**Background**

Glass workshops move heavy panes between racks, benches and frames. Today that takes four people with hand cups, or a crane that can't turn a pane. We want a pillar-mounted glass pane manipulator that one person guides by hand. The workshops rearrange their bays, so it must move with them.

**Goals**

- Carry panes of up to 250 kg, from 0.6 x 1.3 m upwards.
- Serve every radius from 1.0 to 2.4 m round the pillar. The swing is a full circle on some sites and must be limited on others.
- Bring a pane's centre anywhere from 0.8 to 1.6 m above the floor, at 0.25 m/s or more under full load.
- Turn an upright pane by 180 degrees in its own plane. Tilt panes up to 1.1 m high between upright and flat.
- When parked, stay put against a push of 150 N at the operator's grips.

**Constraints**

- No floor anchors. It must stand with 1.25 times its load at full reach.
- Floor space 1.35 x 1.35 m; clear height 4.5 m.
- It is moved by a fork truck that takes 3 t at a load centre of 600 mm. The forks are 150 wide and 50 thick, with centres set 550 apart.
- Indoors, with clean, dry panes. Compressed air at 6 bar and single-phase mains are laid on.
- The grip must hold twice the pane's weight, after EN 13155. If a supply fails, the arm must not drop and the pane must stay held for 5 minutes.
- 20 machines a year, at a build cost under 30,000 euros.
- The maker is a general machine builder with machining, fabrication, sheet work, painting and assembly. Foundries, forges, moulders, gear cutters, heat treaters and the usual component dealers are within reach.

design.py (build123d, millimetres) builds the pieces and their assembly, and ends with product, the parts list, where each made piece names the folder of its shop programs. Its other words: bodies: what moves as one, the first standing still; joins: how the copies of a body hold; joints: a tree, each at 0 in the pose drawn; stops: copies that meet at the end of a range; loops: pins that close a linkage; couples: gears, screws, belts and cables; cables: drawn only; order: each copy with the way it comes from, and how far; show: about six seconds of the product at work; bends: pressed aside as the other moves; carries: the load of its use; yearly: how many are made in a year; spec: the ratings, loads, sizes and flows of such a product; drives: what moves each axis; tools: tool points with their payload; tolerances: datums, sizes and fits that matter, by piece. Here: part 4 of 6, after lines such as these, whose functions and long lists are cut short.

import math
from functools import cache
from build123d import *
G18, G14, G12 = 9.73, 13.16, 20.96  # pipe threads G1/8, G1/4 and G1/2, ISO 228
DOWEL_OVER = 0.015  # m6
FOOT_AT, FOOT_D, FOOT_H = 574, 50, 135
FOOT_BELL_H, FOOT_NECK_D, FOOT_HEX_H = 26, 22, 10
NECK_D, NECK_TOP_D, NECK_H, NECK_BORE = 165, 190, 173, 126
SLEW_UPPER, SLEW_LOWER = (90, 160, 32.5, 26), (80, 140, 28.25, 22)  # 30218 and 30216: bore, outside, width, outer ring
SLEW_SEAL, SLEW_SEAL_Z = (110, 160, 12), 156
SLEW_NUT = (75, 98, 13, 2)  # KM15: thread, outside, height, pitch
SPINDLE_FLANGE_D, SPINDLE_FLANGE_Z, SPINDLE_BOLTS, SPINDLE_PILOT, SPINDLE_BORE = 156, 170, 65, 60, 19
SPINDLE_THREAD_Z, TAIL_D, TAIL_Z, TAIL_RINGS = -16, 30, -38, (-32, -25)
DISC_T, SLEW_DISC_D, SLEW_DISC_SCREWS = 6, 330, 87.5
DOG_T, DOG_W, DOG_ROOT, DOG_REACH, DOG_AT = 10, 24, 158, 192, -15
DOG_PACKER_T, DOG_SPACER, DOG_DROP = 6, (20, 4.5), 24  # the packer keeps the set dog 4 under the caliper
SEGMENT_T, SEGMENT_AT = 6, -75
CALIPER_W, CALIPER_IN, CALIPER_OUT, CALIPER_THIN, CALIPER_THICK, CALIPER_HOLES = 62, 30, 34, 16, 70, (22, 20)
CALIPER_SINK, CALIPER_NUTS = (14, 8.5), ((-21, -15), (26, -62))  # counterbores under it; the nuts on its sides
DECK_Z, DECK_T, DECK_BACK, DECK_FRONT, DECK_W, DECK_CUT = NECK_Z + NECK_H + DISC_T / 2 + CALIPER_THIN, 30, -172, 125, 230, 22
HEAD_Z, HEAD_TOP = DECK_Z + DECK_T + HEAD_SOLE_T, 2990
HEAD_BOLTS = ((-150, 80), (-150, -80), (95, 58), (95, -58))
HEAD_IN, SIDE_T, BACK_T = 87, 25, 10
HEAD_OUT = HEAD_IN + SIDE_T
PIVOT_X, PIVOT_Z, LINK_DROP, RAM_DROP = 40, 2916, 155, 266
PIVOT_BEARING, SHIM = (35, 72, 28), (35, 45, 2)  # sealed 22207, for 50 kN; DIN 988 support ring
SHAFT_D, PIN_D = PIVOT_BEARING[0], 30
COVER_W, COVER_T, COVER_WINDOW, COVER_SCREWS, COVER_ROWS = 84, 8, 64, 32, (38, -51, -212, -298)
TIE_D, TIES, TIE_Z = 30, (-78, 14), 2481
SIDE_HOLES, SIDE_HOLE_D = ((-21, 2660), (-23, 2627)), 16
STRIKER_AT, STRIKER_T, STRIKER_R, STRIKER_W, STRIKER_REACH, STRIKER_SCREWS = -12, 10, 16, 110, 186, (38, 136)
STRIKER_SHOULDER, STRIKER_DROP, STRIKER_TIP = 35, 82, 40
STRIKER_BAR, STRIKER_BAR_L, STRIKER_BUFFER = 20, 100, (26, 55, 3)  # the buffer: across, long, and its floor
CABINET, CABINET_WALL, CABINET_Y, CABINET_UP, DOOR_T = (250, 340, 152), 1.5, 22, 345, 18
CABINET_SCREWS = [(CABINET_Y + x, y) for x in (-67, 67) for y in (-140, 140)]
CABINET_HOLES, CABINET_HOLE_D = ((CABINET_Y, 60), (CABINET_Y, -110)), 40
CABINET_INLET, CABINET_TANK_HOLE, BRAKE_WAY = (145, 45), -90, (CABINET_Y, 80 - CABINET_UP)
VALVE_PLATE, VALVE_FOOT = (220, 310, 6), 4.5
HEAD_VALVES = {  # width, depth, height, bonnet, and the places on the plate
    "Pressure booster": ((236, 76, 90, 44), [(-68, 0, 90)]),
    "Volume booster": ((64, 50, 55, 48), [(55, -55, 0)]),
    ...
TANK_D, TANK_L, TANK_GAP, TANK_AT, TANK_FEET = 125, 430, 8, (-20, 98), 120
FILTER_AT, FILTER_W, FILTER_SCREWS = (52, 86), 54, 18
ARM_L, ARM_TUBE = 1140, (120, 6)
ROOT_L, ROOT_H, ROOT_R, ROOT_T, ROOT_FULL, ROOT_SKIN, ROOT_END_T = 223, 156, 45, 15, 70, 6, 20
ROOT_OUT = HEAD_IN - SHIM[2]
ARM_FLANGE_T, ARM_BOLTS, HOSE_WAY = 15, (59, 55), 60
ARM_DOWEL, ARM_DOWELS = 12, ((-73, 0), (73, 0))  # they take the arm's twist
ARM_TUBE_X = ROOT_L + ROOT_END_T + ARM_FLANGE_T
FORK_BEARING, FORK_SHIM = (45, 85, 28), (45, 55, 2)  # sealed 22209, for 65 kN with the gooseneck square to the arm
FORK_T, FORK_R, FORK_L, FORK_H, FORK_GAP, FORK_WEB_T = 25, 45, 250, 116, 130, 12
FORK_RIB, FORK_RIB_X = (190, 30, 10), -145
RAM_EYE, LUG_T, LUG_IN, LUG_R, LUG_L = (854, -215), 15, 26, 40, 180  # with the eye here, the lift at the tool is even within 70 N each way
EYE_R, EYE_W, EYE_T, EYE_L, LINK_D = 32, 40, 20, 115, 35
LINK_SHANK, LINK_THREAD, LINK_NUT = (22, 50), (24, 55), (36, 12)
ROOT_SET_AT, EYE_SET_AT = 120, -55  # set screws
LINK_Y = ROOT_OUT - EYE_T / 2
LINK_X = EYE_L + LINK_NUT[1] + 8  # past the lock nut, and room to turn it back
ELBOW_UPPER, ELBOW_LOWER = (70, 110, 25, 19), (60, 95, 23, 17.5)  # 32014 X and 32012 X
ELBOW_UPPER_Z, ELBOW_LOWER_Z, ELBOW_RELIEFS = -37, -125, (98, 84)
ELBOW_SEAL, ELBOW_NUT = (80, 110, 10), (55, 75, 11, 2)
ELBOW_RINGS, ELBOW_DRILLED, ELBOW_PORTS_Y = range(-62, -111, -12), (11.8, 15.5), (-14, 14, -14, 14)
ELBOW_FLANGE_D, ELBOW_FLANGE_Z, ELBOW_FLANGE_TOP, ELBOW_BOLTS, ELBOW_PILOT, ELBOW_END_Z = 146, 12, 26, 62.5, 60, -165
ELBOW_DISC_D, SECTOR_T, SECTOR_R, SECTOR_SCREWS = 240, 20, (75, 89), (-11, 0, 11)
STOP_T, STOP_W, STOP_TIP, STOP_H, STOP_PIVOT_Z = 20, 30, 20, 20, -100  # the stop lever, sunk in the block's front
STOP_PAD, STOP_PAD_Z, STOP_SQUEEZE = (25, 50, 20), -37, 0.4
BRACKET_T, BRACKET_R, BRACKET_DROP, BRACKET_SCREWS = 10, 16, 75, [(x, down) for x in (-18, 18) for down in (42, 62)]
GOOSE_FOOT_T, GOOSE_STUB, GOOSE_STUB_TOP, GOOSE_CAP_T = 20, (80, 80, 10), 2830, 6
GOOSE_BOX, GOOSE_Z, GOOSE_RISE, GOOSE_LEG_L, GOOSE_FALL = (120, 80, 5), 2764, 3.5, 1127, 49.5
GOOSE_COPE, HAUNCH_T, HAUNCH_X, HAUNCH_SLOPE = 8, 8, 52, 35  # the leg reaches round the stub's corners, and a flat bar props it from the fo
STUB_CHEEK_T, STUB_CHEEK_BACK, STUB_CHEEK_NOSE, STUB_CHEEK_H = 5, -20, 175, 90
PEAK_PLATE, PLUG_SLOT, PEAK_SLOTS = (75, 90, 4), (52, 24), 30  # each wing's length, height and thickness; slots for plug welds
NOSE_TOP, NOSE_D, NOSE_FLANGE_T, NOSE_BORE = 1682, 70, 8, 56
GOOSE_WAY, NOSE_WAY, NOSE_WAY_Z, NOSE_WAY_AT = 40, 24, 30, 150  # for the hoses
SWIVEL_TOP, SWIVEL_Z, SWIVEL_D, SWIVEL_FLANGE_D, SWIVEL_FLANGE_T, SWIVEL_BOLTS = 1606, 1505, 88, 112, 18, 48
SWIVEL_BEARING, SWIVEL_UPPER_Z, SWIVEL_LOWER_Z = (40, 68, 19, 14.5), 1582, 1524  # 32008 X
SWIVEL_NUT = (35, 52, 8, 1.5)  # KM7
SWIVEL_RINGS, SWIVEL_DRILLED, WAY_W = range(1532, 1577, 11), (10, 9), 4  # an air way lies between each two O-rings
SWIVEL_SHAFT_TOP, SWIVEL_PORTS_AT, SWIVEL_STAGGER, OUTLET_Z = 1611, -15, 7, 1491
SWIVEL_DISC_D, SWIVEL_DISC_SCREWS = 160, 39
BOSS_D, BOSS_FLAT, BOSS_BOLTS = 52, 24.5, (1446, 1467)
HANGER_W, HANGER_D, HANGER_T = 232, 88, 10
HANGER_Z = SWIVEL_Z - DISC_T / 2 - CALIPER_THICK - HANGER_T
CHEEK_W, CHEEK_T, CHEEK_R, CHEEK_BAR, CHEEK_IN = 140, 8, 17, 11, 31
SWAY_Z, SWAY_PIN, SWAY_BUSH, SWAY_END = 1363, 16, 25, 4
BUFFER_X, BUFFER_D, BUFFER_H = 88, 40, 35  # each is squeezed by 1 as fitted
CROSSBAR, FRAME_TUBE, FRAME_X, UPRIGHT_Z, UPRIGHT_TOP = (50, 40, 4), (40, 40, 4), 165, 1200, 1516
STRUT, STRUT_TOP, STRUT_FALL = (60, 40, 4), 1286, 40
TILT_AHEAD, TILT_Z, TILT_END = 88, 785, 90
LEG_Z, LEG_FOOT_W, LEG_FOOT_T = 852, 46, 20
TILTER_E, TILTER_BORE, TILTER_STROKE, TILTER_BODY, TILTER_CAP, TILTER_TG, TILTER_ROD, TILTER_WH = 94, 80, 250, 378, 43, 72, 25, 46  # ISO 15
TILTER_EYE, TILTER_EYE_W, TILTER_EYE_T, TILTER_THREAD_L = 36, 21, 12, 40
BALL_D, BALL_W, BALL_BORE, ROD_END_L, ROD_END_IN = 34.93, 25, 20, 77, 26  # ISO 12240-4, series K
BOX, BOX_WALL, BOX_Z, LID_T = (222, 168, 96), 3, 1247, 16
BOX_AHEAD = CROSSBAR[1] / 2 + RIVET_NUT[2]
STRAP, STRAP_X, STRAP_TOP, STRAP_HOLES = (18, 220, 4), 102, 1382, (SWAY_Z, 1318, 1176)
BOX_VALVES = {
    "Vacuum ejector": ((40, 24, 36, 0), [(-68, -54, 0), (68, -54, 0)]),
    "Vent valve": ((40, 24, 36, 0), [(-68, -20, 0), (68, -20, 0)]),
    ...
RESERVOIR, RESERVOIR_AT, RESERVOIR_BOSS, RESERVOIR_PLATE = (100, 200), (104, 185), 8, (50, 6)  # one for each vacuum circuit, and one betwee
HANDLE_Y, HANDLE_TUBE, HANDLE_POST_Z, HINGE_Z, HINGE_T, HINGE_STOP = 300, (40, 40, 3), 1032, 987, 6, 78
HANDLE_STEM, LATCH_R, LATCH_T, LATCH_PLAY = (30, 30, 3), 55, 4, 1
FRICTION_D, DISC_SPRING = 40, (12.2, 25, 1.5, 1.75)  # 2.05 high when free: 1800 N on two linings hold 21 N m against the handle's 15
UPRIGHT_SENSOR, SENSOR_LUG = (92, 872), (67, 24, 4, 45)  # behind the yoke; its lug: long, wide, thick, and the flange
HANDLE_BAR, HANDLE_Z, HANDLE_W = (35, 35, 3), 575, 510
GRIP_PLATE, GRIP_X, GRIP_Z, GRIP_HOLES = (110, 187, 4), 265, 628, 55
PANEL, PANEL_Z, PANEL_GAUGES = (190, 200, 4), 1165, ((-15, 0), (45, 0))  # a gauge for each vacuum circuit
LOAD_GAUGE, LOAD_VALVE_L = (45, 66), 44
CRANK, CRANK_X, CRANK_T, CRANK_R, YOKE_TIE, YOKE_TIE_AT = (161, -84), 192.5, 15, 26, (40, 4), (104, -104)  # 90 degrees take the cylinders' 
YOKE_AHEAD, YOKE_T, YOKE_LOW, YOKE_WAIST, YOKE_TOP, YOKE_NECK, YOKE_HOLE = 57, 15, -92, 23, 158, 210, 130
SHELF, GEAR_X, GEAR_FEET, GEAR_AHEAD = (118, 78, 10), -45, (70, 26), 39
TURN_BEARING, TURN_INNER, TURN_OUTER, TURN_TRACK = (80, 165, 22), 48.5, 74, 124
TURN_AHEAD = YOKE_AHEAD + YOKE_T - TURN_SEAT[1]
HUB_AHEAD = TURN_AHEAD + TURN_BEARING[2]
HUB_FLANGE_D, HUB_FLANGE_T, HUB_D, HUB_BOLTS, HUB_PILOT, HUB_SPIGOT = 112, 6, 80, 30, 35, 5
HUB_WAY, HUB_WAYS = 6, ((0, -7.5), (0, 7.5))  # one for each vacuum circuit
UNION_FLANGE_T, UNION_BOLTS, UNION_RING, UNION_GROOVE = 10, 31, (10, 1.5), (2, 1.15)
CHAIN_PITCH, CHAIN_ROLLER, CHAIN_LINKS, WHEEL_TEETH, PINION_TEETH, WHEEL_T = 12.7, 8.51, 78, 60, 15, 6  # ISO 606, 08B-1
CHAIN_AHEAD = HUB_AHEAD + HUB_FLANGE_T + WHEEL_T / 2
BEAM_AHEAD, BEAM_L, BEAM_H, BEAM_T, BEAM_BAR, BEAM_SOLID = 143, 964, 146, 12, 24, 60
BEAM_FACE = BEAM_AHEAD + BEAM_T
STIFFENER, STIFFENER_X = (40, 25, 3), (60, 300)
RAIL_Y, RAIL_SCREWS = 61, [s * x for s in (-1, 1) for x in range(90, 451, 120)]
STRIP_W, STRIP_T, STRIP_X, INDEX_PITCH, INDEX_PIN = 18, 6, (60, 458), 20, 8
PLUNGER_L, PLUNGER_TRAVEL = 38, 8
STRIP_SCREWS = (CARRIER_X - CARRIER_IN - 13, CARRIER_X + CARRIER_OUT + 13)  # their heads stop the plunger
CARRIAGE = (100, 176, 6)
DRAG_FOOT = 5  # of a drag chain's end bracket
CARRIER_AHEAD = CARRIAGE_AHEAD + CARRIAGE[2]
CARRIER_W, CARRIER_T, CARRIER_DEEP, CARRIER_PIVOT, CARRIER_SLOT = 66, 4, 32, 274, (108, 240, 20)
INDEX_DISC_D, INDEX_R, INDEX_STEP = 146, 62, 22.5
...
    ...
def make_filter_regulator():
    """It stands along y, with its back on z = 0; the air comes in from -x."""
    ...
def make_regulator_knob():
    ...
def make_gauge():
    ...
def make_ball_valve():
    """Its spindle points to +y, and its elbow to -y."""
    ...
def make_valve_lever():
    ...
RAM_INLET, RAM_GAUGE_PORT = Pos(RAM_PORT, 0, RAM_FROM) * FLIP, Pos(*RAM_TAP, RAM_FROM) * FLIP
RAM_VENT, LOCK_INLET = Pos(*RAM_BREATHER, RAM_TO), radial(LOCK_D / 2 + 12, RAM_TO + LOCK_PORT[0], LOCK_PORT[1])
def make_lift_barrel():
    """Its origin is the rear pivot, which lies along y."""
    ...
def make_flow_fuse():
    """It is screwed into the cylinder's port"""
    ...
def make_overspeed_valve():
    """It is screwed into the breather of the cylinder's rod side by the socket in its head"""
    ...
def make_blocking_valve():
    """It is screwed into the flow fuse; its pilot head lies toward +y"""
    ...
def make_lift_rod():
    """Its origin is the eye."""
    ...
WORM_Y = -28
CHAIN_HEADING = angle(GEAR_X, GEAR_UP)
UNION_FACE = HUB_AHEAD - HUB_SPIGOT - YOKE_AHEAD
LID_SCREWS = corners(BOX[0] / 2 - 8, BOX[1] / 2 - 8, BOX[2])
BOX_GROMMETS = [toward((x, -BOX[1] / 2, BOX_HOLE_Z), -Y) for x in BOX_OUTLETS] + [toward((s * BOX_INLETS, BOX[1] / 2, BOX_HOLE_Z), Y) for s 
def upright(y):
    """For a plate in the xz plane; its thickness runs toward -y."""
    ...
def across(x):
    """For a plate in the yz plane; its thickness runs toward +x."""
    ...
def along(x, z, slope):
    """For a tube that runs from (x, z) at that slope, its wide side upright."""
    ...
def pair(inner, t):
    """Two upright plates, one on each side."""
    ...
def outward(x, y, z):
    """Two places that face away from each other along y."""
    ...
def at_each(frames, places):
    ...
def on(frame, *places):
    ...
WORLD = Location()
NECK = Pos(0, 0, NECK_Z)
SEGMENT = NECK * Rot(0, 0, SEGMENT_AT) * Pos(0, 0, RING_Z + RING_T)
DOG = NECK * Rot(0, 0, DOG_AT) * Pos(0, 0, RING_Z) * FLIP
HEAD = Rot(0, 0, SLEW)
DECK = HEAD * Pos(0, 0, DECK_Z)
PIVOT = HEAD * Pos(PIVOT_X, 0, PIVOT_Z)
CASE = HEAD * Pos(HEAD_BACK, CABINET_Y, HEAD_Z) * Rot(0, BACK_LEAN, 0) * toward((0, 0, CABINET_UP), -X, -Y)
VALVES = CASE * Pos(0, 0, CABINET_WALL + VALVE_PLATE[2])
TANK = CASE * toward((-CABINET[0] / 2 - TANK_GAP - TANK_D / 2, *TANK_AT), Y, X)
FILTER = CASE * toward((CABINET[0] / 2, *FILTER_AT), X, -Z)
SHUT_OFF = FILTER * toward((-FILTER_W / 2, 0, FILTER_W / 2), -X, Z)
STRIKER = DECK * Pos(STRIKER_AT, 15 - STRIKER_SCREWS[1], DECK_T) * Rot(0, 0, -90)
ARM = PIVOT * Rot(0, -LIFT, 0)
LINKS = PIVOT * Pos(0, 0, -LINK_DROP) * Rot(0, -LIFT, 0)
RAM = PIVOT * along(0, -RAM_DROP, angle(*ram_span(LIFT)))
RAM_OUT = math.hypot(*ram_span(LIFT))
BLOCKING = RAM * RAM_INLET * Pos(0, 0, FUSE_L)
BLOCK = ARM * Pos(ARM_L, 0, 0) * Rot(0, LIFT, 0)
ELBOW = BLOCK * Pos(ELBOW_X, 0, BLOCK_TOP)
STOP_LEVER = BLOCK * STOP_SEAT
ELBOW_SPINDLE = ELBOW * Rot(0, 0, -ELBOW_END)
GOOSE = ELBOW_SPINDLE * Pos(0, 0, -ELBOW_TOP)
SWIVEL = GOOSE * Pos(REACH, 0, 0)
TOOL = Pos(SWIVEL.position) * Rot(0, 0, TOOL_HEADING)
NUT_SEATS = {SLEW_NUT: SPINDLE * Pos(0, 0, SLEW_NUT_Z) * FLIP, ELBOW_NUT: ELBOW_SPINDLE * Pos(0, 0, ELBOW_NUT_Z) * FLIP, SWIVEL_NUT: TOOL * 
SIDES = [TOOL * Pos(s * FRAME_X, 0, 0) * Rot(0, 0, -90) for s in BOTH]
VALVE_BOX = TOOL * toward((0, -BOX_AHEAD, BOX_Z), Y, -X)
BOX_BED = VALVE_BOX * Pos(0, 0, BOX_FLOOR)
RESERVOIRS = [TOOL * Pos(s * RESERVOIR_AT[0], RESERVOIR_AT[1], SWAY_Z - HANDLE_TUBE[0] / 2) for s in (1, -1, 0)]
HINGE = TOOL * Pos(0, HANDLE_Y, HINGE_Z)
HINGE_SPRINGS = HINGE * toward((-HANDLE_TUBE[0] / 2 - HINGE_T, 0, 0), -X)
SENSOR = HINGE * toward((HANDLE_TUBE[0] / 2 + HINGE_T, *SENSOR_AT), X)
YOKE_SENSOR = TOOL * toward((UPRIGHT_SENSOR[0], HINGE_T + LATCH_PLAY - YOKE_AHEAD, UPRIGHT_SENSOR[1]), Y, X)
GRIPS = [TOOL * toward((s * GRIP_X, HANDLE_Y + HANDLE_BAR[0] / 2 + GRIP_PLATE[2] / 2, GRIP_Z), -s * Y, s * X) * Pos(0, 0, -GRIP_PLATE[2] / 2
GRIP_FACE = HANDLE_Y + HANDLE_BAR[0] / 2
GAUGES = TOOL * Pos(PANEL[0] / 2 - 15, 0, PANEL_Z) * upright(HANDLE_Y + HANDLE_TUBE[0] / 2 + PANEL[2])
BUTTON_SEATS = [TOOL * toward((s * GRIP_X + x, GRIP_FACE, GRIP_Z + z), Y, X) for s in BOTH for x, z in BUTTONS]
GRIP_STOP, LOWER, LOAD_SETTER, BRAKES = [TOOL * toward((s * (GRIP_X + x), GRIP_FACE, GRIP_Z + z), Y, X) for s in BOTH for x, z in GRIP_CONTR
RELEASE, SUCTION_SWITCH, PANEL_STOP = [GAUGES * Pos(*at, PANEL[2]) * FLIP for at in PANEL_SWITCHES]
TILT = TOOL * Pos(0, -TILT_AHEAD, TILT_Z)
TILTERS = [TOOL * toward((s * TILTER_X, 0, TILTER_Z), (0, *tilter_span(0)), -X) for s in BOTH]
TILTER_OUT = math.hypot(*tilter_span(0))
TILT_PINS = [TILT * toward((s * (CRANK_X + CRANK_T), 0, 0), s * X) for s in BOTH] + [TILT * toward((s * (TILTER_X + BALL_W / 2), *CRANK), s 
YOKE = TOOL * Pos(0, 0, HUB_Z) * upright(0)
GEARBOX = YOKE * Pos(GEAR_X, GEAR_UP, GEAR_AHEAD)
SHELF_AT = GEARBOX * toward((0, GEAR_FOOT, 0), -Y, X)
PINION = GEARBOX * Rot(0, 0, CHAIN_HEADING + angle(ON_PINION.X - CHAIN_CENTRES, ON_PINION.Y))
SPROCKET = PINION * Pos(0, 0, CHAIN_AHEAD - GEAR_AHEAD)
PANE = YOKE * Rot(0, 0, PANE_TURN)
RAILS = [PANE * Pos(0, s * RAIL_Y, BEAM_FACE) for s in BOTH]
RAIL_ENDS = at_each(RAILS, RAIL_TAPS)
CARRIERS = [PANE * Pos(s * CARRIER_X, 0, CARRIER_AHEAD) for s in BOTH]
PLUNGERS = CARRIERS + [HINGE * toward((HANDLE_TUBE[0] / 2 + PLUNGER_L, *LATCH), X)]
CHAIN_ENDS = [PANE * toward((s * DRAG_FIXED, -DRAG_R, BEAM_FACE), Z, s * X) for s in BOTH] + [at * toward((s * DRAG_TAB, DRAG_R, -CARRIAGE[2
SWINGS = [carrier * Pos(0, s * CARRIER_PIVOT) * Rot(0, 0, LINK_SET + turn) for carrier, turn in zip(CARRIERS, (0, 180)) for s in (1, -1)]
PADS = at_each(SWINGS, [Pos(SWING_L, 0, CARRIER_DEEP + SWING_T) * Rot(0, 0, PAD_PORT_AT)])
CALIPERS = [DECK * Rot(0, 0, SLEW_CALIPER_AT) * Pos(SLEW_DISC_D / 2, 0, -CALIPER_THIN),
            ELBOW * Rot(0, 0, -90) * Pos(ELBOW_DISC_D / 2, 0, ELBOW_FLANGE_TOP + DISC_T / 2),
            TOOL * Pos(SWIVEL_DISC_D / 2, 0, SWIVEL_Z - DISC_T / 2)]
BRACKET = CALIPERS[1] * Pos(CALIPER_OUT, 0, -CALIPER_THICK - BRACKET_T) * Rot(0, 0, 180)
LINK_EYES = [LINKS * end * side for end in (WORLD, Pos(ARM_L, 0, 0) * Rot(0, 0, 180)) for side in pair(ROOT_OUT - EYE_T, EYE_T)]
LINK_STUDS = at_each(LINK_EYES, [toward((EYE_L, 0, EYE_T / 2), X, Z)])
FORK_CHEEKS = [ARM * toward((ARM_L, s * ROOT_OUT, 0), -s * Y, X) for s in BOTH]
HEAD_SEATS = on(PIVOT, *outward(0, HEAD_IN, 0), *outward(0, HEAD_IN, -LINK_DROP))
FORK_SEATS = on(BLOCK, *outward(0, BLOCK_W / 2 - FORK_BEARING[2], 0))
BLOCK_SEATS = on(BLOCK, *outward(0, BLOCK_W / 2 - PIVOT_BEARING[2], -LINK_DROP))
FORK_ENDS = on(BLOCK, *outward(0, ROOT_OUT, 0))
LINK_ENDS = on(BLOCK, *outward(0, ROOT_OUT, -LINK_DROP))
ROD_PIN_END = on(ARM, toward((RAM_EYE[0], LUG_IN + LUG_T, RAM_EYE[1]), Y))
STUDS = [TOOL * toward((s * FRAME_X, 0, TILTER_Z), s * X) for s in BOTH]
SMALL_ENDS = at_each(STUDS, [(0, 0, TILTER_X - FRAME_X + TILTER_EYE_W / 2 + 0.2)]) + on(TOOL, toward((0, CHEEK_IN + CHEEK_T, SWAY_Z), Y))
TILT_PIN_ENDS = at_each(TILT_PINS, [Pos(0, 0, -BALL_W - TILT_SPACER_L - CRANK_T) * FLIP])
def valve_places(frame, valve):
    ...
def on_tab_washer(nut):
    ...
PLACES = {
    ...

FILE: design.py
    "Tail O-ring": [NECK * Pos(0, 0, z) for z in TAIL_RINGS],
    "Slew brake disc": [NECK * Pos(0, 0, NECK_H)],
    "Slew disc screw": on(NECK, *around(SLEW_DISC_SCREWS, 6, NECK_H + DISC_T)),
    "Stop segment": [SEGMENT],
    "Segment screw, thread lock": on(SEGMENT * Pos(0, 0, SEGMENT_T), *DOG_HOLES),
    "Dog packer": [DOG],
    "Dog spacer": on(DOG * Pos(0, 0, DOG_PACKER_T), *DOG_HOLES),
    "Stop dog": [DOG * Pos(0, 0, DOG_PACKER_T + DOG_DROP)],
    "Dog screw": on(DOG * Pos(0, 0, DOG_PACKER_T + DOG_DROP + DOG_T), *DOG_HOLES),
    "Brake caliper": CALIPERS,

    "Brake pad": at_each(CALIPERS, [WORLD, FLIP]),
    "Slew caliper screw": on(CALIPERS[0], *[Pos(0, 0, CALIPER_SINK[1] - CALIPER_THICK) * at * FLIP for at in caliper_holes(0)]),
    "Caliper screw": at_each(CALIPERS[1:], [Pos(0, 0, CALIPER_THIN) * at for at in caliper_holes(0)]),
    # Head
    "Head deck": [DECK],
    "Deck screw": on(DECK, *around(SPINDLE_BOLTS, 8, DECK_T, 22.5)),
    "Head sole": [DECK * Pos(0, 0, DECK_T)],
    "Head side": on(PIVOT, *pair(HEAD_IN, SIDE_T)),
    "Head back": [CASE * Pos(0, 0, -BACK_T)],
    "Head bolt": [HEAD * Pos(x, y, HEAD_Z) for x, y in HEAD_BOLTS],
    "Head tie": [HEAD * toward((x, 0, TIE_Z), Y) for x in TIES],
    "Tie bolt": [HEAD * at for x in TIES for at in outward(x, HEAD_OUT, TIE_Z)],
    "Bearing cover": [PIVOT * toward((0, s * (HEAD_OUT + COVER_T), 0), -s * Y, s * X) for s in BOTH],
    "Cover screw": [PIVOT * toward((x, s * (HEAD_OUT + COVER_T), z), s * Y) for s in BOTH for x, z in COVER_HOLES],
    "Pivot bearing outer ring": HEAD_SEATS + BLOCK_SEATS,
    "Pivot bearing inner ring": HEAD_SEATS + BLOCK_SEATS,
    "Support ring": at_each(HEAD_SEATS, [(0, 0, -SHIM[2])]) + at_each(BLOCK_SEATS, [(0, 0, PIVOT_BEARING[2])]),
    "Head shaft": on(PIVOT, upright(0), Pos(0, 0, -LINK_DROP) * upright(0)),
    "Cylinder pin": [RAM * upright(0) * FLIP],
    "Cylinder spacer": on(RAM, *[at * FLIP for at in outward(0, HEAD_IN, 0)]),
    "Slew striker": [STRIKER],
    "Striker bar": [STRIKER * Pos(STRIKER_FLAT - STRIKER_T / 2, 0, -STRIKER_DROP - STRIKER_BUFFER[1])],
    "Striker screw, thread lock": [DECK * Pos(x, y, DECK_T + STRIKER_T) for x, y in STRIKER_HOLES],
    "Striker buffer": [STRIKER * Pos(STRIKER_FLAT - STRIKER_T / 2, 0, -STRIKER_DROP - STRIKER_BUFFER[1] - STRIKER_BUFFER[2])],
    "Cabinet": [CASE],
    "Cabinet door": [CASE * Pos(0, 0, CABINET[2])],
    "Valve plate": [CASE * Pos(0, 0, CABINET_WALL)],
    "Large grommet": on(VALVES, *CABINET_HOLES),
    "Small grommet": on(CASE, *CABINET_GROMMETS) + [HEAD * toward((SIDE_HOLES[0][0], -HEAD_OUT, SIDE_HOLES[0][1]), -Y), CASE * Pos(BRAKE_WAY)],
    "Cabinet screw, thread lock": on(VALVES, *CABINET_SCREWS),
    "Pressure booster": valve_places(VALVES, HEAD_VALVES["Pressure booster"]),
    "Volume booster": valve_places(VALVES, HEAD_VALVES["Volume booster"]),
    "Pilot guard valve": valve_places(VALVES, HEAD_VALVES["Pilot guard valve"]),
    "Alarm valve": valve_places(VALVES, HEAD_VALVES["Alarm valve"]),
    "Air distributor": valve_places(VALVES, HEAD_VALVES["Air distributor"]),
    "Valve screw": on(VALVES * Pos(0, 0, VALVE_FOOT), *valve_holes(HEAD_VALVES)) + on(BOX_BED * Pos(0, 0, VALVE_FOOT), *valve_holes(BOX_VALVES)),
    "Air tank": [TANK],
    "Relief valve": [TANK * TANK_RELIEF],
    "Tank screw, thread lock": [TANK * toward((TANK_D / 2 + TANK_GAP + CABINET_WALL, 0, s * TANK_FEET), X) for s in BOTH],
    "Filter regulator": [FILTER],
    "Regulator knob": [FILTER * toward((0, 42, FILTER_W / 2), Y)],
    "Filter screw, thread lock": [FILTER * Pos(s * FILTER_SCREWS, 0, -CABINET_WALL) * FLIP for s in BOTH],
    "Pressure gauge": [FILTER * Pos(0, 0, FILTER_W)],
    "Ball valve": [SHUT_OFF],
    "Ball valve lever": [SHUT_OFF],
    "Lever screw": [SHUT_OFF * toward((0, 32, 33), Y)],
    # Parallelogram
    "Root cheek": on(ARM, *pair(ROOT_OUT - ROOT_T, ROOT_T)),
    "Root skin": on(ARM, (ROOT_FULL, 0, ROOT_H / 2 - ROOT_SKIN), (ROOT_FULL, 0, -ROOT_H / 2)),
    "Root end": [ARM * across(ROOT_L)],
    "Root set screw": at_each(on(ARM, *pair(ROOT_OUT - ROOT_T, ROOT_T)), [radial(SHAFT_D / 2 + 25, ROOT_T / 2, ROOT_SET_AT)]),
    "Root bolt": at_each(on(ARM, *pair(ROOT_OUT - ROOT_T, ROOT_T)), ROOT_BOLT_HOLES),
    "Arm flange": [ARM * across(ROOT_L + ROOT_END_T)],
    "Arm dowel": on(ARM * across(ARM_TUBE_X - 2), *ARM_DOWELS),
    "Arm bolt": on(ARM * across(ARM_TUBE_X), *corners(*ARM_BOLTS)),
    "Arm tube": [ARM * across(ARM_TUBE_X)],
    "Fork web": [ARM * across(ARM_L - FORK_GAP - FORK_WEB_T)],
    "Fork cheek": FORK_CHEEKS,
    "Fork rib": [ARM * Pos(ARM_L + FORK_RIB_X, 0, 0) * Rot(turn, 0, 0) * Pos(0, ROOT_OUT, -FORK_RIB[2] / 2) for turn in (180, 0)],
    "Rod lug": on(ARM * Pos(RAM_EYE[0], 0, RAM_EYE[1]), *pair(LUG_IN, LUG_T)),
    "Rod pin": [ARM * toward((RAM_EYE[0], -LUG_IN - LUG_T, RAM_EYE[1]), -Y)],
    "Fork bearing outer ring": FORK_SEATS,
    "Fork bearing inner ring": FORK_SEATS,
    "Fork support ring": at_each(FORK_SEATS, [(0, 0, FORK_BEARING[2])]),
    "Fork shaft": [BLOCK * upright(0)],
    "Fork washer": FORK_ENDS,
    "Fork screw, thread lock": at_each(FORK_ENDS, [(0, 0, 5)]),
    "Link shaft": [BLOCK * Pos(0, 0, -LINK_DROP) * upright(0)],
    "Link washer": LINK_ENDS,
    "End washer": ROD_PIN_END + TILT_PIN_ENDS,
    "End screw, thread lock": at_each(LINK_ENDS, [(0, 0, 4)]) + at_each(ROD_PIN_END + TILT_PIN_ENDS, [(0, 0, 3)]),
    "Link eye": LINK_EYES,
    "Eye set screw": at_each(LINK_EYES, [radial(SHAFT_D / 2 + 12, EYE_T / 2, EYE_SET_AT)]),
    "Link stud": LINK_STUDS[:2],
    "Fine link stud": LINK_STUDS[2:],
    "Link nut": at_each(LINK_STUDS[:2], [(0, 0, LINK_X - EYE_L - LINK_NUT[1])]),
    "Fine link nut": at_each(LINK_STUDS[2:], [(0, 0, LINK_X - EYE_L - LINK_NUT[1])]),
    "Link rod": [LINKS * toward((LINK_X, s * LINK_Y, 0), X) for s in BOTH],
    "Lift cylinder barrel": [RAM],
    "Lift cylinder rod": [RAM * Pos(0, 0, RAM_OUT)],
    "Flow fuse": [RAM * RAM_INLET],
    "Blocking valve": [BLOCKING],
    "Overspeed valve": [RAM * RAM_VENT],
    # Elbow
    "Elbow block": [BLOCK],
    "Upper elbow bearing outer ring": [ELBOW * Pos(0, 0, ELBOW_UPPER_Z)],
    "Upper elbow bearing inner ring": [ELBOW * Pos(0, 0, ELBOW_UPPER_Z)],
    "Elbow bearing outer ring": [ELBOW * Pos(0, 0, ELBOW_LOWER_Z) * FLIP],
    "Elbow bearing inner ring": [ELBOW * Pos(0, 0, ELBOW_LOWER_Z) * FLIP],
    "Elbow seal": [ELBOW * Pos(0, 0, -ELBOW_SEAL[2])],
    "Elbow end cap": [ELBOW * Pos(0, 0, ELBOW_END_Z - 20) * FLIP],
    "Elbow spindle": [ELBOW_SPINDLE],
    "Elbow tab washer": [NUT_SEATS[ELBOW_NUT]],
    "Elbow nut": on_tab_washer(ELBOW_NUT),
    "Elbow O-ring": [ELBOW * Pos(0, 0, z) for z in ELBOW_RINGS],
    "Spindle fitting": on(ELBOW_SPINDLE, *way_mouths(ELBOW_DRILLED, SPINDLE_TOP)),
    "Port fitting": on(ELBOW, *ELBOW_PORTS) + [RAM * RAM_GAUGE_PORT],
    "Angle fitting": on(SWIVEL * Pos(0, 0, SWIVEL_Z), *SWIVEL_PORTS),
    "Collar fitting": on(TOOL * Pos(0, 0, SWIVEL_Z), *COLLAR_PORTS),
    "Elbow brake disc": [ELBOW_SPINDLE * Pos(0, 0, ELBOW_FLANGE_TOP)],
    "Spindle screw": on(GOOSE * Pos(0, 0, GOOSE_STUB_Z), *SPINDLE_HOLES),
    "Stop sector": [ELBOW_SPINDLE * Pos(0, 0, ELBOW_FLANGE_TOP - SECTOR_T)],
    "Sector screw": on(ELBOW_SPINDLE * Pos(0, 0, ELBOW_FLANGE_TOP + DISC_T), *SECTOR_HOLES),
    "Stop lever": [STOP_LEVER],
    "Stop buffer": [STOP_LEVER * Pos(s * (STOP_W + STOP_PAD[0]) / 2, STOP_PAD_Z) for s in BOTH],
    "Stop screw, thread lock": [STOP_LEVER * Pos(0, STOP_PIVOT_Z, -STOP_SINK)],
    "Caliper bracket": [BRACKET],
    "Bracket screw, thread lock": [BRACKET * toward((BRACKET_FLAT - BRACKET_T, y, BRACKET_T - down), -X) for y, down in BRACKET_SCREWS],
    # Gooseneck and swivel
    "Gooseneck foot": [GOOSE * Pos(0, 0, GOOSE_STUB_Z) * FLIP],
    "Gooseneck stub": [GOOSE * Pos(0, 0, GOOSE_STUB_Z)],
    "Gooseneck cap": [GOOSE * Pos(0, 0, GOOSE_STUB_TOP)],
    "Gooseneck leg": [GOOSE * along(GOOSE_STUB[0] / 2, GOOSE_Z, GOOSE_RISE)],
    "Gooseneck knee": [GOOSE * along(*PEAK, -GOOSE_FALL)],
    "Gooseneck haunch": [GOOSE * along(HAUNCH_X, GOOSE_STUB_Z, HAUNCH_SLOPE)],
    "Stub cheek": on(GOOSE * Pos(0, 0, GOOSE_STUB_Z), *pair(GOOSE_BOX[1] / 2, STUB_CHEEK_T)),
    "Peak plate": on(GOOSE * Pos(PEAK[0], 0, PEAK[1]) * Rot(0, (GOOSE_FALL - GOOSE_RISE) / 2, 0), *pair(GOOSE_BOX[1] / 2, PEAK_PLATE[2])),
    "Drop cap": [SWIVEL * Pos(0, 0, DROP_TOP) * Rot(0, GOOSE_FALL, 0) * Pos(-3, 0, 0)],
    "Drop tube": [SWIVEL * Pos(0, 0, NOSE_TOP)],
    "Gooseneck nose": [SWIVEL * Pos(0, 0, SWIVEL_TOP)],
    "Nose grommet": [SWIVEL * radial(NOSE_D / 2 + 2.5, SWIVEL_TOP + NOSE_WAY_Z, NOSE_WAY_AT)],
    "Swivel housing": [SWIVEL * Pos(0, 0, SWIVEL_Z)],
    "Swivel screw": on(SWIVEL, *around(SWIVEL_BOLTS, 6, SWIVEL_TOP + NOSE_FLANGE_T)),
    "Swivel bearing outer ring": on(SWIVEL, (0, 0, SWIVEL_UPPER_Z), Pos(0, 0, SWIVEL_LOWER_Z) * FLIP),
    "Swivel bearing inner ring": on(SWIVEL, (0, 0, SWIVEL_UPPER_Z), Pos(0, 0, SWIVEL_LOWER_Z) * FLIP),
    "Swivel brake disc": [SWIVEL * Pos(0, 0, SWIVEL_Z) * FLIP],
    "Swivel disc screw": on(SWIVEL * Pos(0, 0, SWIVEL_Z) * FLIP, *around(SWIVEL_DISC_SCREWS, 4, DISC_T, 45)),
    "Swivel shaft": [TOOL * Pos(0, 0, SWIVEL_Z)],
    "Swivel tab washer": [NUT_SEATS[SWIVEL_NUT]],
    "Swivel nut": on_tab_washer(SWIVEL_NUT),
    "Swivel O-ring": [TOOL * Pos(0, 0, z) for z in SWIVEL_RINGS],
    "Air plug": on(TOOL, *way_mouths(SWIVEL_DRILLED, SWIVEL_SHAFT_TOP)),
    "Hanger boss": [TOOL * Pos(0, 0, HANGER_Z + HANGER_T)],
    "Boss screw, thread lock": [TOOL * radial(BOSS_FLAT, z, 90) for z in BOSS_BOLTS],
    "Hanger plate": [TOOL * Pos(0, 0, HANGER_Z)],
    "Hanger cheek": on(TOOL * Pos(0, 0, SWAY_Z), *pair(CHEEK_IN, CHEEK_T)),
    "Sway buffer": [TOOL * Pos(s * BUFFER_X, 0, HANGER_Z) for s in BOTH],
    "Sway pin": [TOOL * toward((0, -CHEEK_IN - CHEEK_T, SWAY_Z), -Y)],
    "Small end washer": SMALL_ENDS,
    "Small end screw, thread lock": at_each(SMALL_ENDS, [(0, 0, 2)]),
    # Gripper frame and handles
    "Frame crossbar": [TOOL * toward((FRAME_TUBE[0] / 2 - FRAME_X, 0, SWAY_Z), X, Z)],
    "Sway bush": [TOOL * toward((0, 0, SWAY_Z), -Y)],
    "Frame upright": [TOOL * Pos(s * FRAME_X, 0, UPRIGHT_Z) for s in BOTH],
    "Frame strut": at_each(SIDES, [along(FRAME_TUBE[0] / 2, STRUT_Z, -STRUT_FALL)]),
    "Frame leg": at_each(SIDES, [(TILT_AHEAD, 0, LEG_Z)]),
    "Leg foot": at_each(SIDES, [(TILT_AHEAD, 0, LEG_Z - LEG_FOOT_T)]),
    "Sensor lug": [YOKE_SENSOR * Pos(SENSOR_LUG_X - UPRIGHT_SENSOR[0], 0, -SENSOR_LUG[2])],
    "Upright sensing valve": [YOKE_SENSOR],
    "Cylinder stud": STUDS,
    "Tube plug": at_each(SIDES, [(0, 0, UPRIGHT_TOP), Pos(0, 0, UPRIGHT_Z) * FLIP]),
    "Tilt rod end": at_each(SIDES, [Pos(TILT_AHEAD, 0, TILT_Z) * FLIP]),
    "Tilt rod end ball": at_each(SIDES, [Pos(TILT_AHEAD, 0, TILT_Z) * FLIP]),
    "Rod end nut": at_each(SIDES, [Pos(TILT_AHEAD, 0, LEG_Z - LEG_FOOT_T) * FLIP]) + at_each(TILTERS, [(0, 0, TILTER_OUT - ROD_END_L - 10)]),
    "Valve box": [VALVE_BOX],
    "Box grommet": on(VALVE_BOX, *BOX_GROMMETS),
    "Box lid": [VALVE_BOX * Pos(0, 0, BOX[2])],
    "Lid screw": on(VALVE_BOX * Pos(0, 0, LID_T), *LID_SCREWS),
    "Vacuum ejector": valve_places(BOX_BED, BOX_VALVES["Vacuum ejector"]),
    "Vent valve": valve_places(BOX_BED, BOX_VALVES["Vent valve"]),
    "Valve manifold": valve_places(BOX_BED, BOX_VALVES["Valve manifold"]),
    "Release interlock": valve_places(BOX_BED, BOX_VALVES["Release interlock"]),
    "Cylinder interlock": valve_places(BOX_BED, BOX_VALVES["Cylinder interlock"]),
    "Control guard valve": valve_places(BOX_BED, BOX_VALVES["Control guard valve"]),
    "Bleed valve": valve_places(BOX_BED, BOX_VALVES["Bleed valve"]),
    "Balance regulator": valve_places(BOX_BED, BOX_VALVES["Balance regulator"]),
    "Selector valve": valve_places(BOX_BED, BOX_VALVES["Selector valve"]),
    "Vacuum sensing valve": valve_places(BOX_BED, BOX_VALVES["Vacuum sensing valve"]),
    "Box strap": [TOOL * Pos(s * STRAP_X, 0, STRAP_TOP) * upright(-BOX_AHEAD) for s in BOTH],
    "Strap screw": [TOOL * toward((s * STRAP_X, -BOX_AHEAD - STRAP[2], z), -Y) for s in BOTH for z in STRAP_HOLES[1:]],
    "Rivet nut": [TOOL * toward((s * STRAP_X, -CROSSBAR[1] / 2, SWAY_Z), -Y) for s in BOTH],
    "Box screw": [TOOL * toward((s * STRAP_X, -BOX_AHEAD - STRAP[2], SWAY_Z), -Y) for s in BOTH],
    "Handle arm": [TOOL * toward((s * FRAME_X, FRAME_TUBE[0] / 2, SWAY_Z), Y, s * X) for s in BOTH],
    "Handle bridge": [TOOL * toward((-FRAME_X, HANDLE_Y, SWAY_Z), X, Y)],
    "Handle post": [TOOL * Pos(0, HANDLE_Y, HANDLE_POST_Z)],
    "Reservoir plate": [TOOL * Pos(0, RESERVOIR_AT[1], SWAY_Z - HANDLE_TUBE[0] / 2)],
    "Vacuum reservoir": RESERVOIRS[:2],
    "Control reservoir": RESERVOIRS[2:],
    "Check valve": on(RESERVOIRS[2], CONTROL_INLET),
    "Reservoir screw, thread lock": at_each(RESERVOIRS, [(0, 0, RESERVOIR_PLATE[1])]),
    "Hinge cheek": on(HINGE, across(-HANDLE_TUBE[0] / 2 - HINGE_T), across(HANDLE_TUBE[0] / 2)),
    "Hinge stop pin": on(HINGE * across(-25), *HINGE_STOPS),
    "Thrust washer": [HINGE * toward((s * (HANDLE_STEM[0] / 2 + LATCH_T), 0, 0), s * X) for s in BOTH],
    "Hinge bolt": [HINGE * toward((HANDLE_TUBE[0] / 2 + HINGE_T, 0, 0), X)],
    "Hinge disc spring": [HINGE_SPRINGS, HINGE_SPRINGS * Pos(0, 0, 2 * DISC_SPRING[3]) * FLIP],
    "Hinge nut": [HINGE_SPRINGS * Pos(0, 0, 2 * DISC_SPRING[3])],
    "Handle sensing valve": [SENSOR],
    "Gauge panel": [GAUGES],
    "Vacuum gauge": [GAUGES * Pos(at) * FLIP for at in PANEL_GAUGES],
    "Load gauge": [GAUGES * Pos(LOAD_GAUGE) * FLIP],
    "Load regulator": [LOAD_SETTER],
    "Load knob": [LOAD_SETTER * Pos(0, 0, GRIP_PLATE[2])],
    "Handle stem": [TOOL * Pos(0, HANDLE_Y, HANDLE_Z + HANDLE_BAR[0] / 2)],
    "Latch plate": on(HINGE, across(-HANDLE_STEM[0] / 2 - LATCH_T), across(HANDLE_STEM[0] / 2)),
    "Handle bar": [TOOL * toward((-HANDLE_W / 2, HANDLE_Y, HANDLE_Z), X, Z)],

    "Grip plate": GRIPS,
    "Grip": [TOOL * toward((s * (GRIP_X + GRIP_SCREWS[0][0]), GRIP_FACE + GRIP_PLATE[2], GRIP_Z - 30), Y, X) for s in BOTH],
    "Grip screw": [TOOL * toward((s * (GRIP_X + x), GRIP_FACE, GRIP_Z + z), -Y) for s in BOTH for x, z in GRIP_SCREWS],
    "Push button": at_each([*BUTTON_SEATS, LOWER, RELEASE], [(0, 0, GRIP_PLATE[2])]),
    "Selector head": at_each([BRAKES, SUCTION_SWITCH], [(0, 0, PANEL[2])]),
    "Stop head": at_each([GRIP_STOP, PANEL_STOP], [(0, 0, PANEL[2])]),
    "Panel valve": [*BUTTON_SEATS, LOWER, GRIP_STOP, BRAKES, RELEASE, PANEL_STOP],
    "Suction valve": [SUCTION_SWITCH],
    # Tilt and pane rotation
    "Swivel eye": TILTERS,
    "Eye screw": at_each(TILTERS, [Pos(at) * FLIP for at in corners(TILTER_TG / 2, TILTER_TG / 2, TILTER_EYE - TILTER_EYE_T)]),
    "Tilt cylinder barrel": at_each(TILTERS, [(0, 0, TILTER_EYE)]),
    "Tilt cylinder rod": at_each(TILTERS, [(0, 0, TILTER_OUT - ROD_END_L + ROD_END_IN - TILTER_THREAD_L)]),
    "Crank rod end": at_each(TILTERS, [Pos(0, 0, TILTER_OUT) * Rot(0, 0, 90)]),
    "Crank rod end ball": at_each(TILTERS, [Pos(0, 0, TILTER_OUT) * Rot(0, 0, 90)]),
    "Tilt crank": on(TILT, across(-CRANK_X - CRANK_T), across(CRANK_X)),
    "Yoke plate": [YOKE * Pos(0, 0, YOKE_AHEAD)],
    "Yoke tie": [TILT * across(-CRANK_X) * Pos(YOKE_TIE_AT)],
    "Gearbox shelf": [SHELF_AT],
    "Tilt pin": TILT_PINS,
    "Tilt spacer": at_each(TILT_PINS[:2], [(0, 0, -CRANK_T - TILT_SPACER_L)]) + at_each(TILT_PINS[2:], [(0, 0, -BALL_W - TILT_SPACER_L)]),
    "Worm gearbox": [GEARBOX],
    "Air motor": [GEARBOX * toward((82, WORM_Y, 0), X, Z)],
    "Output shaft": [PINION],
    "Gearbox screw": on(SHELF_AT * Pos(0, 0, SHELF[2]), *GEAR_SCREWS),
    "Drive sprocket": [SPROCKET],
    "Sprocket set screw": [SPROCKET * radial(20, -16, 180)],
    "Roller chain": [YOKE * Pos(0, 0, CHAIN_AHEAD) * Rot(0, 0, CHAIN_HEADING)],
    "Pane bearing outer ring": [YOKE * Pos(0, 0, TURN_AHEAD)],
    "Pane bearing inner ring": [PANE * Pos(0, 0, TURN_AHEAD)],
    "Outer ring screw": on(YOKE, *around(TURN_OUTER, 10, HUB_AHEAD - 5.4)),
    "Inner ring screw": on(PANE, *around(TURN_INNER, 10, HUB_AHEAD + HUB_FLANGE_T + WHEEL_T)),
    "Pane hub": [PANE * Pos(0, 0, HUB_AHEAD)],
    "Chain wheel": [PANE * Pos(0, 0, HUB_AHEAD + HUB_FLANGE_T)],
    "Vacuum union stator": [YOKE * Pos(0, 0, YOKE_AHEAD)],
    "Vacuum union rotor": [PANE * Pos(0, 0, YOKE_AHEAD)],
    "Union O-ring": [PANE * Pos(x, y, YOKE_AHEAD + UNION_FACE - UNION_GROOVE[1] / 2) for x, y in HUB_WAYS],
    "Rotor screw, thread lock": at_each(on(PANE * Pos(0, 0, YOKE_AHEAD + UNION_FACE - UNION_FLANGE_T), *[Pos(at.position) for at in ROTOR_SCREWS]), [FLIP]),
    "Tee fitting": [PANE * Pos(x, y, BEAM_FACE) for x, y in HUB_WAYS],
    "Union screw": [YOKE * Pos(x, y, YOKE_AHEAD - 5) * FLIP for x, y in UNION_SCREWS],
    # Suction frame
    "Beam plate": [PANE * Pos(0, 0, BEAM_AHEAD)],
    "Beam stiffener": [PANE * toward((s * STIFFENER_X[0], 0, BEAM_AHEAD - STIFFENER[1] / 2), s * X, Y) for s in BOTH],
    "Beam screw": on(PANE, *around(HUB_BOLTS, 4, BEAM_FACE, 45)),
    "Guide rail": RAILS,
    "Rail screw": [PANE * Pos(x, s * RAIL_Y, BEAM_AHEAD) * FLIP for s in BOTH for x in RAIL_SCREWS],
    "Rail washer": RAIL_ENDS,
    "Rail end screw": at_each(RAIL_ENDS, [(0, 0, 1.5)]),
    "Index strip": [PANE * Rot(0, 0, turn) * Pos(0, 0, BEAM_FACE) for turn in (180, 0)],
    "Strip screw": [PANE * Pos(s * x, 0, BEAM_FACE + STRIP_T) for s in BOTH for x in STRIP_SCREWS],
    "Chain bracket": CHAIN_ENDS,
    "Bracket foot screw": at_each(CHAIN_ENDS, [(0, 0, DRAG_FOOT)]),
    "Rail block": at_each(CARRIERS, [(0, s * RAIL_Y, BEAM_FACE - CARRIER_AHEAD) for s in BOTH]),
    "Carriage plate": at_each(CARRIERS, [(0, 0, -CARRIAGE[2])]),
    "Carriage screw": at_each(CARRIERS, [(x, y, CARRIER_T) for x, y in CARRIAGE_HOLES]),
    "Index plunger body": PLUNGERS,
    "Plunger nut": at_each(CARRIERS, [Pos(0, 0, -CARRIAGE[2]) * FLIP]) + [PLUNGERS[2] * Pos(0, 0, HINGE_T - PLUNGER_L)],
    "Index plunger pin": PLUNGERS,
    "Carrier back": CARRIERS,
    "Carrier side": at_each(CARRIERS, [toward((s * (CARRIER_W / 2 - 2 - CARRIER_T), 0, CARRIER_DEEP / 2), s * X, Y) for s in BOTH]),
    "Pivot sleeve": at_each(SWINGS, [(0, 0, CARRIER_T)]),
    "Carrier front": at_each(CARRIERS, [(0, 0, CARRIER_DEEP - CARRIER_T)]),
    "Swing plate": at_each(SWINGS, [(0, 0, -SWING_T), (0, 0, CARRIER_DEEP)]),
    "Swing rib": at_each(SWINGS, [across(x) * Pos(0, CARRIER_DEEP / 2) for x in SWING_RIBS]),
    "Rib grommet": at_each(SWINGS, [across(x + SWING_T) * Pos(0, CARRIER_DEEP / 2) for x in SWING_RIBS]),
    "Stem sleeve": at_each(SWINGS, [(SWING_L, 0, 0)]),
    "Index sleeve": at_each(SWINGS, [(INDEX_R, 0, 0)]),
    "Pivot washer": at_each(SWINGS, [(0, 0, CARRIER_DEEP + SWING_T)]),
    "Pivot screw": at_each(SWINGS, [(0, 0, CARRIER_DEEP + SWING_T + 2.5)]),
    "Pivot nut": at_each(SWINGS, [Pos(0, 0, -SWING_T) * FLIP]),
    "Index washer": at_each(SWINGS, [(INDEX_R, 0, CARRIER_DEEP + SWING_T)]),
    "Index screw": at_each(SWINGS, [(INDEX_R, 0, CARRIER_DEEP + SWING_T + 2)]),
    "Index nut": at_each(SWINGS, [Pos(INDEX_R, 0, -SWING_T) * FLIP]),
    "Suction plate backing": PADS,
    "Suction plate": PADS,
    "Stem screw": at_each(SWINGS, [Pos(SWING_L, 0, -SWING_T) * FLIP]),
}


def placed(name, piece):
    return [at * piece for at in PLACES[name]]


if __name__ == "__main__":
    assembly = Compound(children=[
        *placed("Ballast slab", make_ballast_slab()),  # Ballast slab
        *placed("Under plate", make_under_plate()),  # Under plate
        *placed("Skid plate", make_skid_plate()),  # Skid plate
        *placed("Pocket post", make_pocket_post()),  # Pocket post
        *placed("Pocket ceiling", make_pocket_ceiling()),  # Pocket ceiling
        *placed("Corner angle", make_corner_angle()),  # Corner angle
        *placed("Levelling foot", make_levelling_foot()),  # Levelling foot
        *placed("Foot spindle", make_rod(16, FOOT_H - FOOT_BELL_H - FOOT_HEX_H, UP)),  # Foot spindle
        *placed("Foot nut", make_nut(16, 14.8)),  # Foot nut
        *placed("Foot plate", make_foot_plate()),  # Foot plate
        *placed("Pillar tube", make_pillar_tube()),  # Pillar tube
        *placed("Gusset", make_gusset()),  # Gusset
        *placed("Pipe reducer", make_pipe_reducer()),  # Pipe reducer
        *placed("Pillar flange", make_pillar_flange()),  # Pillar flange
        *placed("Pillar washer", make_ring(17, 30, 3)),  # Pillar washer
        *placed("Pillar bolt", make_hex_bolt(16, 45)),  # Pillar bolt
        *placed("Spirit level", make_spirit_level()),  # Spirit level
        *placed("Inlet fitting", make_inlet_fitting()),  # Inlet fitting
        *placed("Supply fitting", make_fitting(G12)),  # Supply fitting
        *placed("Slew neck", make_slew_neck()),  # Slew neck
        *placed("Neck flange", make_neck_flange()),  # Neck flange
        *placed("Neck ring", make_neck_ring()),  # Neck ring
        *placed("Feed cup", make_feed_cup()),  # Feed cup
        *placed("Neck bolt", make_hex_bolt(12, 65)),  # Neck bolt
        *placed("Neck nut", make_nut(12, 10.8)),  # Neck nut
        *placed("Upper slew bearing outer ring", make_taper_outer(SLEW_UPPER)),  # Upper slew bearing outer ring
        *placed("Upper slew bearing inner ring", make_taper_inner(SLEW_UPPER)),  # Upper slew bearing inner ring
        *placed("Lower slew bearing outer ring", make_taper_outer(SLEW_LOWER)),  # Lower slew bearing outer ring
        *placed("Lower slew bearing inner ring", make_taper_inner(SLEW_LOWER)),  # Lower slew bearing inner ring
        *placed("Slew seal", make_shaft_seal(*SLEW_SEAL)),  # Slew seal
        *placed("Slew spindle", make_slew_spindle()),  # Slew spindle
        *placed("Slew tab washer", make_tab_washer(SLEW_NUT)),  # Slew tab washer
        *placed("Slew nut", make_bearing_nut(*SLEW_NUT)),  # Slew nut
        *placed("Tail O-ring", make_o_ring(26, 2.5)),  # Tail O-ring
        *placed("Slew brake disc", make_slew_brake_disc()),  # Slew brake disc
        *placed("Slew disc screw", make_flat_screw(6, 16)),  # Slew disc screw
        *placed("Stop segment", make_stop_segment()),  # Stop segment
        *placed("Segment screw, thread lock", make_hex_bolt(10, 20)),  # Segment screw, thread lock
        *placed("Dog packer", make_dog_packer()),  # Dog packer
        *placed("Dog spacer", make_dog_spacer()),  # Dog spacer
        *placed("Stop dog", make_stop_dog()),  # Stop dog
        *placed("Dog screw", make_hex_bolt(10, 55)),  # Dog screw
        *placed("Brake caliper", make_caliper()),  # Brake caliper
        *placed("Brake pad", make_brake_pad()),  # Brake pad
        *placed("Slew caliper screw", make_cap_screw(8, 95)),  # Slew caliper screw
        *placed("Caliper screw", make_cap_screw(8, 95)),  # Caliper screw
        *placed("Head deck", make_head_deck()),  # Head deck
        *placed("Deck screw", make_cap_screw(16, 50)),  # Deck screw
        *placed("Head sole", make_head_sole()),  # Head sole
        *placed("Head side", make_head_side()),  # Head side
        *placed("Head back", make_head_back()),  # Head back
        *placed("Head bolt", make_hex_bolt(16, 45)),  # Head bolt
        *placed("Head tie", make_head_tie()),  # Head tie
        *placed("Tie bolt", make_hex_bolt(16, 45)),  # Tie bolt
        *placed("Bearing cover", make_bearing_cover()),  # Bearing cover
        *placed("Cover screw", make_cap_screw(6, 20)),  # Cover screw
        *placed("Pivot bearing outer ring", make_pivot_outer(PIVOT_BEARING)),  # Pivot bearing outer ring
        *placed("Pivot bearing inner ring", make_pivot_inner(PIVOT_BEARING)),  # Pivot bearing inner ring
        *placed("Support ring", make_ring(*SHIM)),  # Support ring
        *placed("Head shaft", make_head_shaft()),  # Head shaft
        *placed("Cylinder pin", make_cylinder_pin()),  # Cylinder pin
        *placed("Cylinder spacer", make_cylinder_spacer()),  # Cylinder spacer
        *placed("Slew striker", make_slew_striker()),  # Slew striker
        *placed("Striker bar", make_striker_bar()),  # Striker bar
        *placed("Striker screw, thread lock", make_hex_bolt(10, 30)),  # Striker screw, thread lock
        *placed("Striker buffer", make_striker_buffer()),  # Striker buffer
        *placed("Cabinet", make_cabinet()),  # Cabinet
        *placed("Cabinet door", make_cabinet_door()),  # Cabinet door
        *placed("Valve plate", make_valve_plate()),  # Valve plate
        *placed("Large grommet", make_grommet(CABINET_HOLE_D, CABINET_WALL + VALVE_PLATE[2] + BACK_T)),  # Large grommet
        *placed("Small grommet", make_grommet(SIDE_HOLE_D, 4)),  # Small grommet
        *placed("Cabinet screw, thread lock", make_cap_screw(8, 16)),  # Cabinet screw, thread lock
        *placed("Pressure booster", make_valve(HEAD_VALVES["Pressure booster"][0])),  # Pressure booster
        *placed("Volume booster", make_valve(HEAD_VALVES["Volume booster"][0])),  # Volume booster
        *placed("Pilot guard valve", make_valve(HEAD_VALVES["Pilot guard valve"][0])),  # Pilot guard valve
        *placed("Alarm valve", make_valve(HEAD_VALVES["Alarm valve"][0])),  # Alarm valve
        *placed("Air distributor", make_valve(HEAD_VALVES["Air distributor"][0])),  # Air distributor
        *placed("Valve screw", make_cap_screw(5, 10)),  # Valve screw
        *placed("Air tank", make_air_tank()),  # Air tank
        *placed("Relief valve", make_relief_valve()),  # Relief valve
        *placed("Tank screw, thread lock", make_hex_bolt(8, 12)),  # Tank screw, thread lock
        *placed("Filter regulator", make_filter_regulator()),  # Filter regulator
        *placed("Regulator knob", make_regulator_knob()),  # Regulator knob
        *placed("Filter screw, thread lock", make_cap_screw(5, 10)),  # Filter screw, thread lock
        *placed("Pressure gauge", make_gauge()),  # Pressure gauge
        *placed("Ball valve", make_ball_valve()),  # Ball valve
        *placed("Ball valve lever", make_valve_lever()),  # Ball valve lever
        *placed("Lever screw", make_cap_screw(5, 12)),  # Lever screw
        *placed("Root cheek", make_root_cheek()),  # Root cheek
        *placed("Root skin", make_root_skin()),  # Root skin
        *placed("Root end", make_root_end()),  # Root end
        *placed("Root set screw", make_set_screw(8, 25)),  # Root set screw
        *placed("Root bolt", make_hex_bolt(8, 16)),  # Root bolt
        *placed("Arm flange", make_arm_flange()),  # Arm flange
        *placed("Arm dowel", make_rod(ARM_DOWEL + DOWEL_OVER, 30)),  # Arm dowel
        *placed("Arm bolt", make_hex_bolt(16, 35)),  # Arm bolt
        *placed("Arm tube", make_arm_tube()),  # Arm tube
        *placed("Fork web", make_fork_web()),  # Fork web
        *placed("Fork cheek", make_fork_cheek()),  # Fork cheek
        *placed("Fork rib", make_fork_rib()),  # Fork rib
        *placed("Rod lug", make_rod_lug()),  # Rod lug
        *placed("Rod pin", make_rod_pin()),  # Rod pin
        *placed("Fork bearing outer ring", make_pivot_outer(FORK_BEARING)),  # Fork bearing outer ring
        *placed("Fork bearing inner ring", make_pivot_inner(FORK_BEARING)),  # Fork bearing inner ring
        *placed("Fork support ring", make_ring(*FORK_SHIM)),  # Fork support ring
        *placed("Fork shaft", make_fork_shaft()),  # Fork shaft
        *placed("Fork washer", make_ring(17.5, 56, 5)),  # Fork washer
        *placed("Fork screw, thread lock", make_hex_bolt(16, 35)),  # Fork screw, thread lock
        *placed("Link shaft", make_link_shaft()),  # Link shaft
        *placed("Link washer", make_ring(13.5, 44, 4)),  # Link washer
        *placed("End washer", make_ring(13, 37, 3)),  # End washer
        *placed("End screw, thread lock", make_hex_bolt(12, 25)),  # End screw, thread lock
        *placed("Link eye", make_link_eye()),  # Link eye
        *placed("Eye set screw", make_set_screw(8, 12)),  # Eye set screw
        *placed("Link stud", make_link_stud()),  # Link stud
        *placed("Fine link stud", make_fine_link_stud()),  # Fine link stud
        *placed("Link nut", make_nut(LINK_THREAD[0], LINK_NUT[1], LINK_NUT[0])),  # Link nut
        *placed("Fine link nut", make_nut(LINK_THREAD[0], LINK_NUT[1], LINK_NUT[0])),  # Fine link nut
        *placed("Link rod", make_link_rod()),  # Link rod
        *placed("Lift cylinder barrel", make_lift_barrel()),  # Lift cylinder barrel
        *placed("Lift cylinder rod", make_lift_rod()),  # Lift cylinder rod
        *placed("Flow fuse", make_flow_fuse()),  # Flow fuse
        *placed("Blocking valve", make_blocking_valve()),  # Blocking valve
        *placed("Overspeed valve", make_overspeed_valve()),  # Overspeed valve
        *placed("Elbow block", make_elbow_block()),  # Elbow block
        *placed("Upper elbow bearing outer ring", make_taper_outer(ELBOW_UPPER)),  # Upper elbow bearing outer ring
        *placed("Upper elbow bearing inner ring", make_taper_inner(ELBOW_UPPER)),  # Upper elbow bearing inner ring
        *placed("Elbow bearing outer ring", make_taper_outer(ELBOW_LOWER)),  # Elbow bearing outer ring
        *placed("Elbow bearing inner ring", make_taper_inner(ELBOW_LOWER)),  # Elbow bearing inner ring
        *placed("Elbow seal", make_shaft_seal(*ELBOW_SEAL)),  # Elbow seal
        *placed("Elbow end cap", make_rod(ELBOW_LOWER[1] + 0.35, 10)),  # Elbow end cap
        *placed("Elbow spindle", make_elbow_spindle()),  # Elbow spindle
        *placed("Elbow tab washer", make_tab_washer(ELBOW_NUT)),  # Elbow tab washer
        *placed("Elbow nut", make_bearing_nut(*ELBOW_NUT)),  # Elbow nut
        *placed("Elbow O-ring", make_o_ring(63, 3)),  # Elbow O-ring
        *placed("Spindle fitting", make_fitting(G14)),  # Spindle fitting
        *placed("Port fitting", make_fitting(G18)),  # Port fitting
        *placed("Angle fitting", make_angle_fitting()),  # Angle fitting
        *placed("Collar fitting", make_round_fitting()),  # Collar fitting
        *placed("Elbow brake disc", make_elbow_brake_disc()),  # Elbow brake disc
        *placed("Spindle screw", make_cap_screw(12, 40)),  # Spindle screw
        *placed("Stop sector", make_stop_sector()),  # Stop sector
        *placed("Sector screw", make_cap_screw(8, 25)),  # Sector screw
        *placed("Stop lever", make_stop_lever()),  # Stop lever
        *placed("Stop buffer", make_stop_pad()),  # Stop buffer
        *placed("Stop screw, thread lock", make_shoulder_screw()),  # Stop screw, thread lock
        *placed("Caliper bracket", make_caliper_bracket()),  # Caliper bracket
        *placed("Bracket screw, thread lock", make_hex_bolt(8, 25)),  # Bracket screw, thread lock
        *placed("Gooseneck foot", make_gooseneck_foot()),  # Gooseneck foot
        *placed("Gooseneck stub", make_gooseneck_stub()),  # Gooseneck stub
        *placed("Gooseneck cap", make_gooseneck_cap()),  # Gooseneck cap
        *placed("Gooseneck leg", make_gooseneck_leg()),  # Gooseneck leg
        *placed("Gooseneck knee", make_gooseneck_knee()),  # Gooseneck knee
        *placed("Gooseneck haunch", make_gooseneck_haunch()),  # Gooseneck haunch
